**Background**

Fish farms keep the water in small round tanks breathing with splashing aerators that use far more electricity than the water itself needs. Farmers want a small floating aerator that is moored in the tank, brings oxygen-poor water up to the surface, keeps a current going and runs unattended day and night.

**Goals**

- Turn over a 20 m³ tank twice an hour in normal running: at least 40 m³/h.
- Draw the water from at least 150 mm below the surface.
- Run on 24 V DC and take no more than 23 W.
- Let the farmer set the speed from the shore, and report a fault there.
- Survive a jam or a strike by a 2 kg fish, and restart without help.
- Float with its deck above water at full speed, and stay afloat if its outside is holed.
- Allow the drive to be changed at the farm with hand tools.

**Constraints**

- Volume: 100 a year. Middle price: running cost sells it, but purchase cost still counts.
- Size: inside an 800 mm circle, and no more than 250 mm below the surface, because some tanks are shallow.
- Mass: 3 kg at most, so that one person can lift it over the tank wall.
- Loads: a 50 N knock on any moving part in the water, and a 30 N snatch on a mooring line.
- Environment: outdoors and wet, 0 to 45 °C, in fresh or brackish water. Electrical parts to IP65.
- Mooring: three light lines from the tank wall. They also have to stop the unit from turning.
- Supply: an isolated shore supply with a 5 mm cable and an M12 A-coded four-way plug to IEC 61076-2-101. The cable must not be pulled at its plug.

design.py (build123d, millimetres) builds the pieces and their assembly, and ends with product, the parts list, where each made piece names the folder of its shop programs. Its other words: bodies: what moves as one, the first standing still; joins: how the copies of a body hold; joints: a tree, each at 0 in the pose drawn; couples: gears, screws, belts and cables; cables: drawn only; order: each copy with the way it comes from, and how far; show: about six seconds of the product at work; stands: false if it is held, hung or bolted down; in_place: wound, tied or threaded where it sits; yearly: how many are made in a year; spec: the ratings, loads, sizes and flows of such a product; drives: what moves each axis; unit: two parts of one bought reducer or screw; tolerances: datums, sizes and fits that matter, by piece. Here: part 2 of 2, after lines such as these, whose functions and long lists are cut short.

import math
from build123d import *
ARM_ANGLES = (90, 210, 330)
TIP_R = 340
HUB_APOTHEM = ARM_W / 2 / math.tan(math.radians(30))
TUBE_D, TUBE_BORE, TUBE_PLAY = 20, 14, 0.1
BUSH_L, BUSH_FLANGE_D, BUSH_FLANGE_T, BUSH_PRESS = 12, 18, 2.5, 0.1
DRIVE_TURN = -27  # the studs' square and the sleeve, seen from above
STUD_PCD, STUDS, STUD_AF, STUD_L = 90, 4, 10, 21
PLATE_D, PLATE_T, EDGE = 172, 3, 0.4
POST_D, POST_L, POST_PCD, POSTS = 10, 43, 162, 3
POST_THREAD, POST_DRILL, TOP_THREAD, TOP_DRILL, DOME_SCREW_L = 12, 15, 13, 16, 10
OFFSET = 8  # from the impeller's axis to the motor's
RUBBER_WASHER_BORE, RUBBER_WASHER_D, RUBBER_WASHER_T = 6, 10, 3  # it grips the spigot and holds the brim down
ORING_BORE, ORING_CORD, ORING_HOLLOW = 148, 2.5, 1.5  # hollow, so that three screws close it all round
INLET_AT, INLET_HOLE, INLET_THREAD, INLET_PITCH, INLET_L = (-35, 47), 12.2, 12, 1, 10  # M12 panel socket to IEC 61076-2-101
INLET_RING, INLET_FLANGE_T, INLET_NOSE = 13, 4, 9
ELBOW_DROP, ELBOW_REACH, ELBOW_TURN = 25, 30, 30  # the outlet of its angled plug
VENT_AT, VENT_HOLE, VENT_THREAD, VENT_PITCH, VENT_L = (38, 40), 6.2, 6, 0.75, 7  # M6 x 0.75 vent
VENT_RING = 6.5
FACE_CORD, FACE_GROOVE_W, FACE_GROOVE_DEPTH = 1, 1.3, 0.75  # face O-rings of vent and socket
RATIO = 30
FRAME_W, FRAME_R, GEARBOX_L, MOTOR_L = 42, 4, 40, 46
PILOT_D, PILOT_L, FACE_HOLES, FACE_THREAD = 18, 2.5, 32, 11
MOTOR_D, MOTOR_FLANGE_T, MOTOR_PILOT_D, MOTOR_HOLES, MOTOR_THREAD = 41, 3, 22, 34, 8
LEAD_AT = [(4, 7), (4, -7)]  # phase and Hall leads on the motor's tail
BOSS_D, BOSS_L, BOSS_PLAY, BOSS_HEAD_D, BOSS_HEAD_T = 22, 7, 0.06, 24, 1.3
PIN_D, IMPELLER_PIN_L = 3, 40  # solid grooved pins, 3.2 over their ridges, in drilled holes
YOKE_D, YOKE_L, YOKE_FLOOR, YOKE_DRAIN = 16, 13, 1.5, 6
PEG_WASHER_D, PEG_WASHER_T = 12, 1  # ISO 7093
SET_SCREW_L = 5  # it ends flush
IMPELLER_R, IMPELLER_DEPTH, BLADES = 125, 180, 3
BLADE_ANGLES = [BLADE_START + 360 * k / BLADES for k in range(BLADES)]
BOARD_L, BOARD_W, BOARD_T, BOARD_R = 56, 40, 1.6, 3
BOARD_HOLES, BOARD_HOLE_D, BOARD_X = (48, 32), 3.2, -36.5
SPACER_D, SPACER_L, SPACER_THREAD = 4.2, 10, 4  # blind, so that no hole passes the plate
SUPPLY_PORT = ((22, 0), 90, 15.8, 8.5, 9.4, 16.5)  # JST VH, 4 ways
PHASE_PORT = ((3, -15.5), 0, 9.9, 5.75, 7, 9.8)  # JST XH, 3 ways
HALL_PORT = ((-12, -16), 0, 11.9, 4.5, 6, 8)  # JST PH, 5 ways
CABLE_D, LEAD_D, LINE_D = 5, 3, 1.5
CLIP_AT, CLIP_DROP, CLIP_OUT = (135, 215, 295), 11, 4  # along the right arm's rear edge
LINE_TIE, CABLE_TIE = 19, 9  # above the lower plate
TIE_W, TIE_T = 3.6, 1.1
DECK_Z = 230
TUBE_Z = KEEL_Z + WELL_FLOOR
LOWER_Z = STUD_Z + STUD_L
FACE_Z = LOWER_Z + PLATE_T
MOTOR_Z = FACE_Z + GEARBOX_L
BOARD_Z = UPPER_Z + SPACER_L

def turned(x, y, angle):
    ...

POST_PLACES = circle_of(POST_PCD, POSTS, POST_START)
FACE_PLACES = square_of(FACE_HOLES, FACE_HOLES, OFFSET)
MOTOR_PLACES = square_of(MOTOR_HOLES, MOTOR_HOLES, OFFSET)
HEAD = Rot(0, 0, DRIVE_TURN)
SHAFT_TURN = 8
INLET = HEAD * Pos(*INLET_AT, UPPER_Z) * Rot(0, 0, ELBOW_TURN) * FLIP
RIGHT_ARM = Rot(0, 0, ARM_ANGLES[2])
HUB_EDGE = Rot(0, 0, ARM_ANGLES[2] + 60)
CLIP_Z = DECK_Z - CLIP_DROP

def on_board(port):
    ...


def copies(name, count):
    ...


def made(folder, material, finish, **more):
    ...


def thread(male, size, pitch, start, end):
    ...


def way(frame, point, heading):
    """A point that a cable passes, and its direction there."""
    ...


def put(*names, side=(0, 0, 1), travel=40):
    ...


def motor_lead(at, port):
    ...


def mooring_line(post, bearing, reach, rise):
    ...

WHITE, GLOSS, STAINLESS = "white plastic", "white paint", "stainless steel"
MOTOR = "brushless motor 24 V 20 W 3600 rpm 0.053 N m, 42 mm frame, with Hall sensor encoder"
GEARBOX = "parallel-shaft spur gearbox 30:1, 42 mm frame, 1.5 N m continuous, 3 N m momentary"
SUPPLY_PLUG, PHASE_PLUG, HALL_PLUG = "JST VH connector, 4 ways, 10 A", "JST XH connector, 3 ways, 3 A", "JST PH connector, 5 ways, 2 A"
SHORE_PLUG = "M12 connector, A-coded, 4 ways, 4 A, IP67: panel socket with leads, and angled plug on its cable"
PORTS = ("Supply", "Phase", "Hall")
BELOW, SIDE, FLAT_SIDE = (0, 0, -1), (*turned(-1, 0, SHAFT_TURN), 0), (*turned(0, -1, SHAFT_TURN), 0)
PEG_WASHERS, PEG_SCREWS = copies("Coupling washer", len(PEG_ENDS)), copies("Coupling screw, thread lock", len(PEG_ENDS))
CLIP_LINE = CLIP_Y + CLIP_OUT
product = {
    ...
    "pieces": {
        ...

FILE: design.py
        "Impeller blade": made("impeller_blade", "PP", "dark grey plastic"),
        "Gearbox housing": {"bought": GEARBOX, "material": "aluminium", "finish": "aluminium", "grams": 175,
                            "threads": [thread(False, 4, 0.7, (x, y, 0), (x, y, FACE_THREAD)) for x, y in FACE_PLACES]
                            + [thread(False, 3, 0.5, (x, y, GEARBOX_L), (x, y, GEARBOX_L - MOTOR_THREAD)) for x, y in MOTOR_PLACES]},
        "Gearbox pinion": {"bought": GEARBOX, "material": "steel", "finish": "steel", "grams": 3},
        "Gearbox ball bearing": {"bought": GEARBOX, "material": "steel", "finish": "steel", "grams": 4},
        "Gearbox output": {"bought": GEARBOX, "material": STAINLESS, "finish": STAINLESS, "grams": 32},
        "Motor stator": {"bought": MOTOR, "material": "steel", "finish": "black paint", "grams": 170},
        "Motor rotor": {"bought": MOTOR, "material": "steel", "finish": "steel", "grams": 65},
        "Lip seal": {"bought": "rotary shaft lip seal 8 x 16 x 5, NBR", "material": "rubber NBR", "finish": "black rubber", "grams": 1},
        "Sealant bead": {"bought": "marine polyurethane sealant, white", "material": "TPU", "finish": "white rubber", "grams": 1},
        "Dome O-ring": {"bought": f"hollow O-ring {ORING_BORE} x {ORING_CORD}, silicone 50 Shore A", "material": "silicone", "finish": "white rubber", "grams": 1.7},
        "Shore socket": {"bought": SHORE_PLUG, "material": "PA6", "finish": WHITE, "grams": 6,
                         "threads": [thread(True, INLET_THREAD, INLET_PITCH, (0, 0, 0), (0, 0, -INLET_L))]},
        "Shore plug": {"bought": SHORE_PLUG, "material": "PA6", "finish": "black plastic", "grams": 9},
        "Socket O-ring": {"bought": f"ORING {INLET_RING}x{FACE_CORD}", "material": "silicone"},
        "Socket nut": {"bought": f"ISO4035 M{INLET_THREAD}x{INLET_PITCH}", "material": "stainless steel 316"},
        "Cable tie": {"bought": f"cable tie {TIE_W} x 100, weatherproof nylon, 180 N", "material": "PA6", "finish": "black plastic", "grams": 0.3},
        "Membrane vent": {"bought": "screw-in membrane vent M6 x 0.75, IP67", "material": "PA6", "finish": WHITE, "grams": 1,
                          "threads": [thread(True, VENT_THREAD, VENT_PITCH, (0, 0, 0), (0, 0, -VENT_L))]},
        "Vent O-ring": {"bought": f"ORING {VENT_RING}x{FACE_CORD}", "material": "silicone"},
        "Vent nut": {"bought": "ISO4035 M6x0.75", "material": "stainless steel 316"},
        "Cable clip": {"bought": "bond-on nylon cable clip for 5 mm cable", "material": "PA6", "finish": WHITE, "grams": 0.5},
        "Supply socket": {"bought": SUPPLY_PLUG, "material": "PA6", "finish": WHITE, "grams": 1.5},
        "Supply plug": {"bought": SUPPLY_PLUG, "material": "PA6", "finish": WHITE, "grams": 1.5},
        "Phase socket": {"bought": PHASE_PLUG, "material": "PA6", "finish": WHITE, "grams": 0.4},
        "Phase plug": {"bought": PHASE_PLUG, "material": "PA6", "finish": WHITE, "grams": 0.4},
        "Hall socket": {"bought": HALL_PLUG, "material": "PA6", "finish": WHITE, "grams": 0.3},
        "Hall plug": {"bought": HALL_PLUG, "material": "PA6", "finish": WHITE, "grams": 0.3},
        "Plate bolt, thread lock": {"bought": "ISO4017 M6x12", "material": "stainless steel 316", "finish": GLOSS},
        "Sealing washer": {"bought": "bonded seal M4, 4.6 x 9 x 1, stainless ring with NBR lip", "material": "stainless steel 316", "finish": STAINLESS, "grams": 0.2},  # lip not drawn
        "Rubber washer": {"bought": f"rubber washer {RUBBER_WASHER_BORE} x {RUBBER_WASHER_D} x {RUBBER_WASHER_T}, EPDM 70 Shore A", "material": "rubber EPDM",
                          "finish": "black rubber", "grams": 0.2},  # drawn unsqueezed
        "Gearbox screw, thread lock": {"bought": "ISO7045 M4x12", "material": "stainless steel 316"},
        "Post screw, thread lock": {"bought": "ISO7045 M4x12", "material": "stainless steel 316", "finish": GLOSS},
        "Dome screw": {"bought": f"flanged button head screw ISO 7380-2 M4 x {DOME_SCREW_L}, A4", "material": "stainless steel 316", "finish": STAINLESS, "grams": 1.8,
                       "threads": [thread(True, 4, 0.7, (0, 0, 0), (0, 0, -DOME_SCREW_L))]},
        "Motor screw, thread lock": {"bought": "ISO7045 M3x12", "material": "stainless steel 316"},
        "Board screw, thread lock": {"bought": "ISO7045 M3x5", "material": "stainless steel 316"},
        "Board spacer": {"bought": f"blind self-clinching standoff M3 x {SPACER_L}, stainless", "material": "stainless steel 316", "finish": STAINLESS, "grams": 0.8,
                         "threads": [thread(False, 3, 0.5, (0, 0, SPACER_L), (0, 0, SPACER_L - SPACER_THREAD))]},
        "Set screw, thread lock": {"bought": f"ISO4026 M4x{SET_SCREW_L}", "material": "stainless steel 316"},
        "Coupling screw, thread lock": {"bought": "ISO7045 M4x12", "material": "stainless steel 316"},
        "Coupling washer": {"bought": f"large washer ISO 7093, 4.3 x {PEG_WASHER_D} x {PEG_WASHER_T}, A4", "material": "stainless steel 316", "finish": STAINLESS, "grams": 0.8},
        # The pins are drawn as fitted, without their grooves
        "Cross pin": {"bought": f"grooved pin ISO 8740 {PIN_D} x {YOKE_D}, A4", "material": "stainless steel 316", "finish": STAINLESS, "grams": 0.9},
        "Impeller pin": {"bought": f"centre-grooved pin ISO 8742 {PIN_D} x {IMPELLER_PIN_L}, A4", "material": "stainless steel 316", "finish": STAINLESS, "grams": 2.2},
    },
    "bodies": {
        "float": ["Hull-1"],
        "impeller": ["Gearbox output-1", "Slinger-1", "Drive yoke-1", "Set screw, thread lock-1", *PEG_WASHERS, *PEG_SCREWS, "Coupling disc-1", "Coupling-1",
                     "Cross pin-1", "Shaft-1", "Impeller pin-1", "Impeller hub-1", *copies("Impeller blade", BLADES)],
        "rotor": ["Motor rotor-1", "Gearbox pinion-1"],
    },
    "joins": [
        # The float is one bonded sandwich: slow epoxy on the foam's faces, foaming polyurethane round its edge, and gap-filling methacrylate
        # on the PVC and in the lap of the skins, which it fills down to the skirt's edge.
        ["Float core-1", "Hull-1", "glue"], ["Deck-1", "Float core-1", "glue"], ["Deck-1", "Hull-1", "glue"],
        *[[point, other, "glue"] for point in copies("Hard point", STUDS) for other in ("Hull-1", "Float core-1", "Deck-1")],
        *[["Hub well-1", other, "glue"] for other in ("Hull-1", "Float core-1", "Deck-1")], ["Shaft tube-1", "Hub well-1", "glue"],
        *[[clip, "Hull-1", "glue"] for clip in copies("Cable clip", len(CLIP_AT))],
        *[[bush, "Shaft tube-1", "press"] for bush in copies("Bush", 2)],
        ["Seal boss-1", "Lower plate-1", "glue"],  # retaining compound, which also seals the seat
        ["Sleeve-1", "Lower plate-1", "glue"], ["Sealant bead-1", "Sleeve-1", "glue"], ["Sealant bead-1", "Lower plate-1", "glue"],  # the sleeve is bedded in the same sealant
        ["Sleeve gasket-1", "Upper plate-1", "glue"],  # its adhesive back
        ["Cable tie-1", "Post-1", "tie"],  # a pull on the cable ends at the post
        ["Lip seal-1", "Seal boss-1", "press"], ["Slinger-1", "Gearbox output-1", "press"],
        # The spacers are clinched in on a dab of sealant: their flush heads and grooves hold them, and no interference
        *[[spacer, "Upper plate-1", "press"] for spacer in copies("Board spacer", 4)],
        *[[f"{port} socket-1", "Driver board-1", "solder"] for port in PORTS],
        ["Gearbox pinion-1", "Motor rotor-1", "glue"],  # retaining compound on the flat
        ["Cross pin-1", "Coupling-1", "press"], ["Impeller pin-1", "Shaft-1", "press"],  # the pins' ridges wedge in their holes
        *[[blade, "Impeller hub-1", "weld"] for blade in copies("Impeller blade", BLADES)],  # hot gas, PP rod
    ],
    "joints": [
        {"name": "impeller", "type": "hinge", "on": "float", "moves": "impeller", "at": [0, 0, TUBE_Z], "axis": [0, 0, 1]},
        {"name": "motor rotor", "type": "hinge", "on": "float", "moves": "rotor", "at": [*turned(OFFSET, 0, DRIVE_TURN), MOTOR_Z], "axis": [0, 0, 1]},
    ],
    # Of the gearbox's three stages only the first pinion and the last wheel are drawn
    "couples": [{"follows": "motor rotor", "drive": "impeller", "ratio": -RATIO, "between": ["Gearbox pinion-1", "Gearbox output-1"], "unit": True}],
    # Clockwise from above, and the lines take the reaction. At its usual 90 rpm it needs 0.5 N m and 10 W and lifts about 55 m3 of water an hour;
    # at its top speed of 120 rpm, 0.9 N m, 23 W and 70 m3. The motor gives 1.2 N m through the gearbox without a rest.
    # At top speed a 2 kg fish winds the rubber disc up to 2.2 N m for an instant and a dead stop to 2.6, both within the gearbox's momentary rating.
    "drives": [{"joint": "impeller", "by": ["Motor stator-1", "Motor rotor-1"], "rated": 1, "peak": 1.5, "speed": 720, "brake": False}],
    # Rails:   24 V, 1.5 A from an isolated 36 W shore supply, behind its residual-current breaker, 2 A fuse and stop switch.
    #          On the board it passes fuse F1 and diode D1 to the bridge. 5 V, 30 mA from regulator U3 for the controller and Hall sensors.
    # Motor:   bridge U1 (2.5 A peak), plug J2, phase lead 3 x 0.34 mm2. U1's comparator watches shunt R1 and ends each pulse at 1.4 A in the winding,
    #          which is the peak torque at any speed. No trip latches: after 5 ms at that limit the controller lets the rotor coast for 0.5 s,
    #          so that a fish gets clear, and starts softly again. If a start fails it backs the impeller off half a turn and tries anew, every 10 s
    #          for as long as it takes. After 2 s over 1.1 A (mean current over duty) it slows down until the current falls. It starts by itself
    #          when power returns, and reports a rotor that has stood, been slowed or run without load for 30 s.
    # Encoder: three Hall sensors, plug J3, Hall lead 5 x 0.14 mm2, to controller U2.
    # Shore:   black cable 2 x 0.75 + 2 x 0.34 mm2, M12 plug and socket, four leads of 0.34 mm2, plug J1: supply, speed setting and alarm. There is no brake or fan.
    "cables": [
        {"d": CABLE_D, "finish": "black rubber", "through": [
            way(RIGHT_ARM, (TIP_R + 150, CLIP_LINE + 94, DECK_Z + 37), (-1, -0.62, -0.25)),
            way(RIGHT_ARM, (TIP_R, CLIP_LINE + 7, DECK_Z - 1), (-1, -0.5, -0.25)),
            *[way(RIGHT_ARM, (x + end, CLIP_LINE, CLIP_Z), (-1, 0, 0)) for x in CLIP_AT[::-1] for end in (5, -5)],
            way(HUB_EDGE, (HUB_APOTHEM + CLIP_OUT, -45, CLIP_Z), (0, 1, 0)),
            way(HUB_EDGE, (HUB_APOTHEM + CLIP_OUT, -30, CLIP_Z), (0, 1, 0)),
            way(HUB_EDGE, (HUB_APOTHEM + 1, -10, DECK_Z + 3), (-0.45, 0.6, 1)),
            way(HUB_EDGE, (96, -2, LOWER_Z - 3), (-0.9, 0.3, 1)),
            way(HUB_EDGE, ((POST_PCD + POST_D + CABLE_D) / 2, 0, FACE_Z + CABLE_TIE), (0, 0, 1)),
            way(HUB_EDGE, (84, 16, FACE_Z + 28), (-0.35, 1, 0.2)),
            way(HUB_EDGE, (66, 38, FACE_Z + 24), (-1, 0.65, -0.35)),
            way(INLET, (ELBOW_REACH, 0, ELBOW_DROP), (-1, 0, 0))]},
        {"d": LEAD_D, "finish": "black plastic", "through": [
            way(INLET, (0, 0, -INLET_L), (0, 0, -1)),
            way(HEAD, (*INLET_AT, BOARD_Z + BOARD_T + SUPPLY_PORT[5] - 4), (0, 0, 1)),
            way(HEAD, (BOARD_X, (INLET_AT[1] + SUPPLY_PORT[0][0]) / 2, BOARD_Z + BOARD_T + SUPPLY_PORT[5] + 11), (0, -1, 0)),
            way(on_board(SUPPLY_PORT), (0, 0, SUPPLY_PORT[5]), (0, 0, -1))]},
        {"d": LEAD_D, "finish": "red plastic", "through": motor_lead(LEAD_AT[0], PHASE_PORT)},
        {"d": LEAD_D, "finish": "grey plastic", "through": motor_lead(LEAD_AT[1], HALL_PORT)},
        {"d": LINE_D, "finish": "white cord", "through": mooring_line(POST_PLACES[0], 10, 400, 19)},
        {"d": LINE_D, "finish": "white cord", "through": mooring_line(POST_PLACES[1], 135, 280, 80)},
        {"d": LINE_D, "finish": "white cord", "through": mooring_line(POST_PLACES[2], 210, 380, 20)},
    ],
    "order": [
        # The well stands in a jig, and each layer is centred on it in turn.
        put("Hub well-1"),
        put("Hull-1", travel=60),
        put("Float core-1", travel=50),  # clocked by strips of foam beside the arms
        put(*copies("Hard point", STUDS), travel=50),
        put("Deck-1"),  # clocked by pins through its stud holes until the adhesive has set
        put("Shaft tube-1", travel=120),
        put("Bush-1", travel=60),
        put("Bush-2", side=BELOW),
        put(*copies("Cable clip", len(CLIP_AT)), side=(*turned(0, 1, ARM_ANGLES[2]), 0)),
        put("Base disc-1"),
        put(*copies("Stud", STUDS)),  # on sealant, which also locks them
        # The coupling is screwed up whole on the bench, at 1.5 N m, and goes into the float with head and shaft.
        {"group": "shaft", "steps": [
            put("Coupling-1"), put("Shaft-1", side=BELOW), put("Cross pin-1", side=SIDE),
            put("Coupling disc-1"), put(*PEG_WASHERS[2:]), put(*PEG_SCREWS[2:]),
            put("Drive yoke-1"), put(*PEG_WASHERS[:2], side=BELOW), put(*PEG_SCREWS[:2], side=BELOW)]},
        {"group": "drive", "steps": [
            put("Lower plate-1"), put("Seal boss-1"), put("Lip seal-1"), put("Sleeve-1"), {"put": ["Sealant bead-1"], "in_place": "poured"},
            # The pinion is bonded on the spindle first and goes in with the motor
            put("Gearbox housing-1", *copies("Gearbox ball bearing", 2), "Gearbox output-1", "Gearbox pinion-1", travel=90),
            put(*copies("Sealing washer", 4), side=BELOW), put(*copies("Gearbox screw, thread lock", 4), side=BELOW), put("Slinger-1", side=BELOW),
            put(*copies("Post", POSTS)), put(*copies("Post screw, thread lock", POSTS), side=BELOW),
            put("@shaft", side=BELOW), put("Set screw, thread lock-1", side=FLAT_SIDE)]},
        put("@drive", travel=250),  # the shaft slides down through the bushes and centres the head
        put(*copies("Plate bolt, thread lock", STUDS), travel=110),  # 3 N m, with jointing compound under the heads
        put("Motor stator-1", "Motor rotor-1", travel=60),
        {"group": "board", "steps": [
            put("Driver board-1"), put(*[f"{port} socket-1" for port in PORTS])]},
        {"group": "vent", "steps": [put("Membrane vent-1"), put("Vent O-ring-1")]},
        {"group": "socket", "steps": [put("Shore socket-1"), put("Socket O-ring-1")]},
        {"group": "top", "steps": [
            put("Upper plate-1"), put(*copies("Board spacer", 4), side=BELOW), put("Sleeve gasket-1", side=BELOW), put("@socket", side=BELOW), put("Socket nut-1"),
            put("@vent", side=BELOW), put("Vent nut-1"), put("@board"), put(*copies("Board screw, thread lock", 4))]},
        put("@top", travel=80),
        put(*copies("Motor screw, thread lock", 4), travel=60),
        put(*[f"{port} plug-1" for port in PORTS]),
        put("Dome O-ring-1", travel=60),
        put("Dome-1", travel=80),
        put(*copies("Rubber washer", POSTS), travel=90),
        put(*copies("Dome screw", POSTS), travel=90),  # 1 N m, on anti-seize paste
        {"group": "impeller", "steps": [
            put("Impeller hub-1"), *[put(f"Impeller blade-{k + 1}", side=(*turned(1, 0, SHAFT_TURN + angle), 0)) for k, angle in enumerate(BLADE_ANGLES)]]},
        put("@impeller", side=BELOW, travel=70),  # its bore packed with waterproof grease
        put("Impeller pin-1", side=SIDE, travel=60),
        {"put": ["Shore plug-1"], "path": [[0, 0, -INLET_NOSE], [0, 60, 0]]},
        {"put": ["Cable tie-1"], "in_place": "tied"},
    ],
    "show": [{"move": {"impeller": -360}, "seconds": 1.5}, {"move": {"impeller": -2520}, "seconds": 4, "steady": True}],
    "tolerances": {
        "Lower plate": {"general": "ISO 2768-mK", "datums": [[0, POST_PCD / 4, PLATE_T], [BOSS_D / 2, 0, 1]], "features": [{"at": [0, 0, 1], "size": "H7"}]},
        "Shaft tube": {"general": "ISO 2768-mK", "datums": [[TUBE_D / 2 + 1, 0, 0], [TUBE_BORE / 2, 0, -BUSH_L]], "features": [{"at": [0, 0, -BUSH_L], "size": "H7"}]},
    },
    "spec": {
        "grams": 2200,
        "volts": 24, "watts": 23, "ip": 65, "use": "outdoor, wet", "celsius": [0, 45], "rpm": 3600,
        "loads": [{"joint": "impeller", "newton_metres": 2.6},  # a dead stop at top speed
                  {"on": "Impeller hub-1", "newtons": 12, "way": [0, 0, -1]},  # thrust at 120 rpm
                  {"on": "Impeller blade-1", "newtons": 50, "way": [0, 0, 1]},  # a knock, or a hand
                  {"on": "Post-1", "newtons": 30, "way": [1, 0, 0]}],  # a snatching line
    },
}
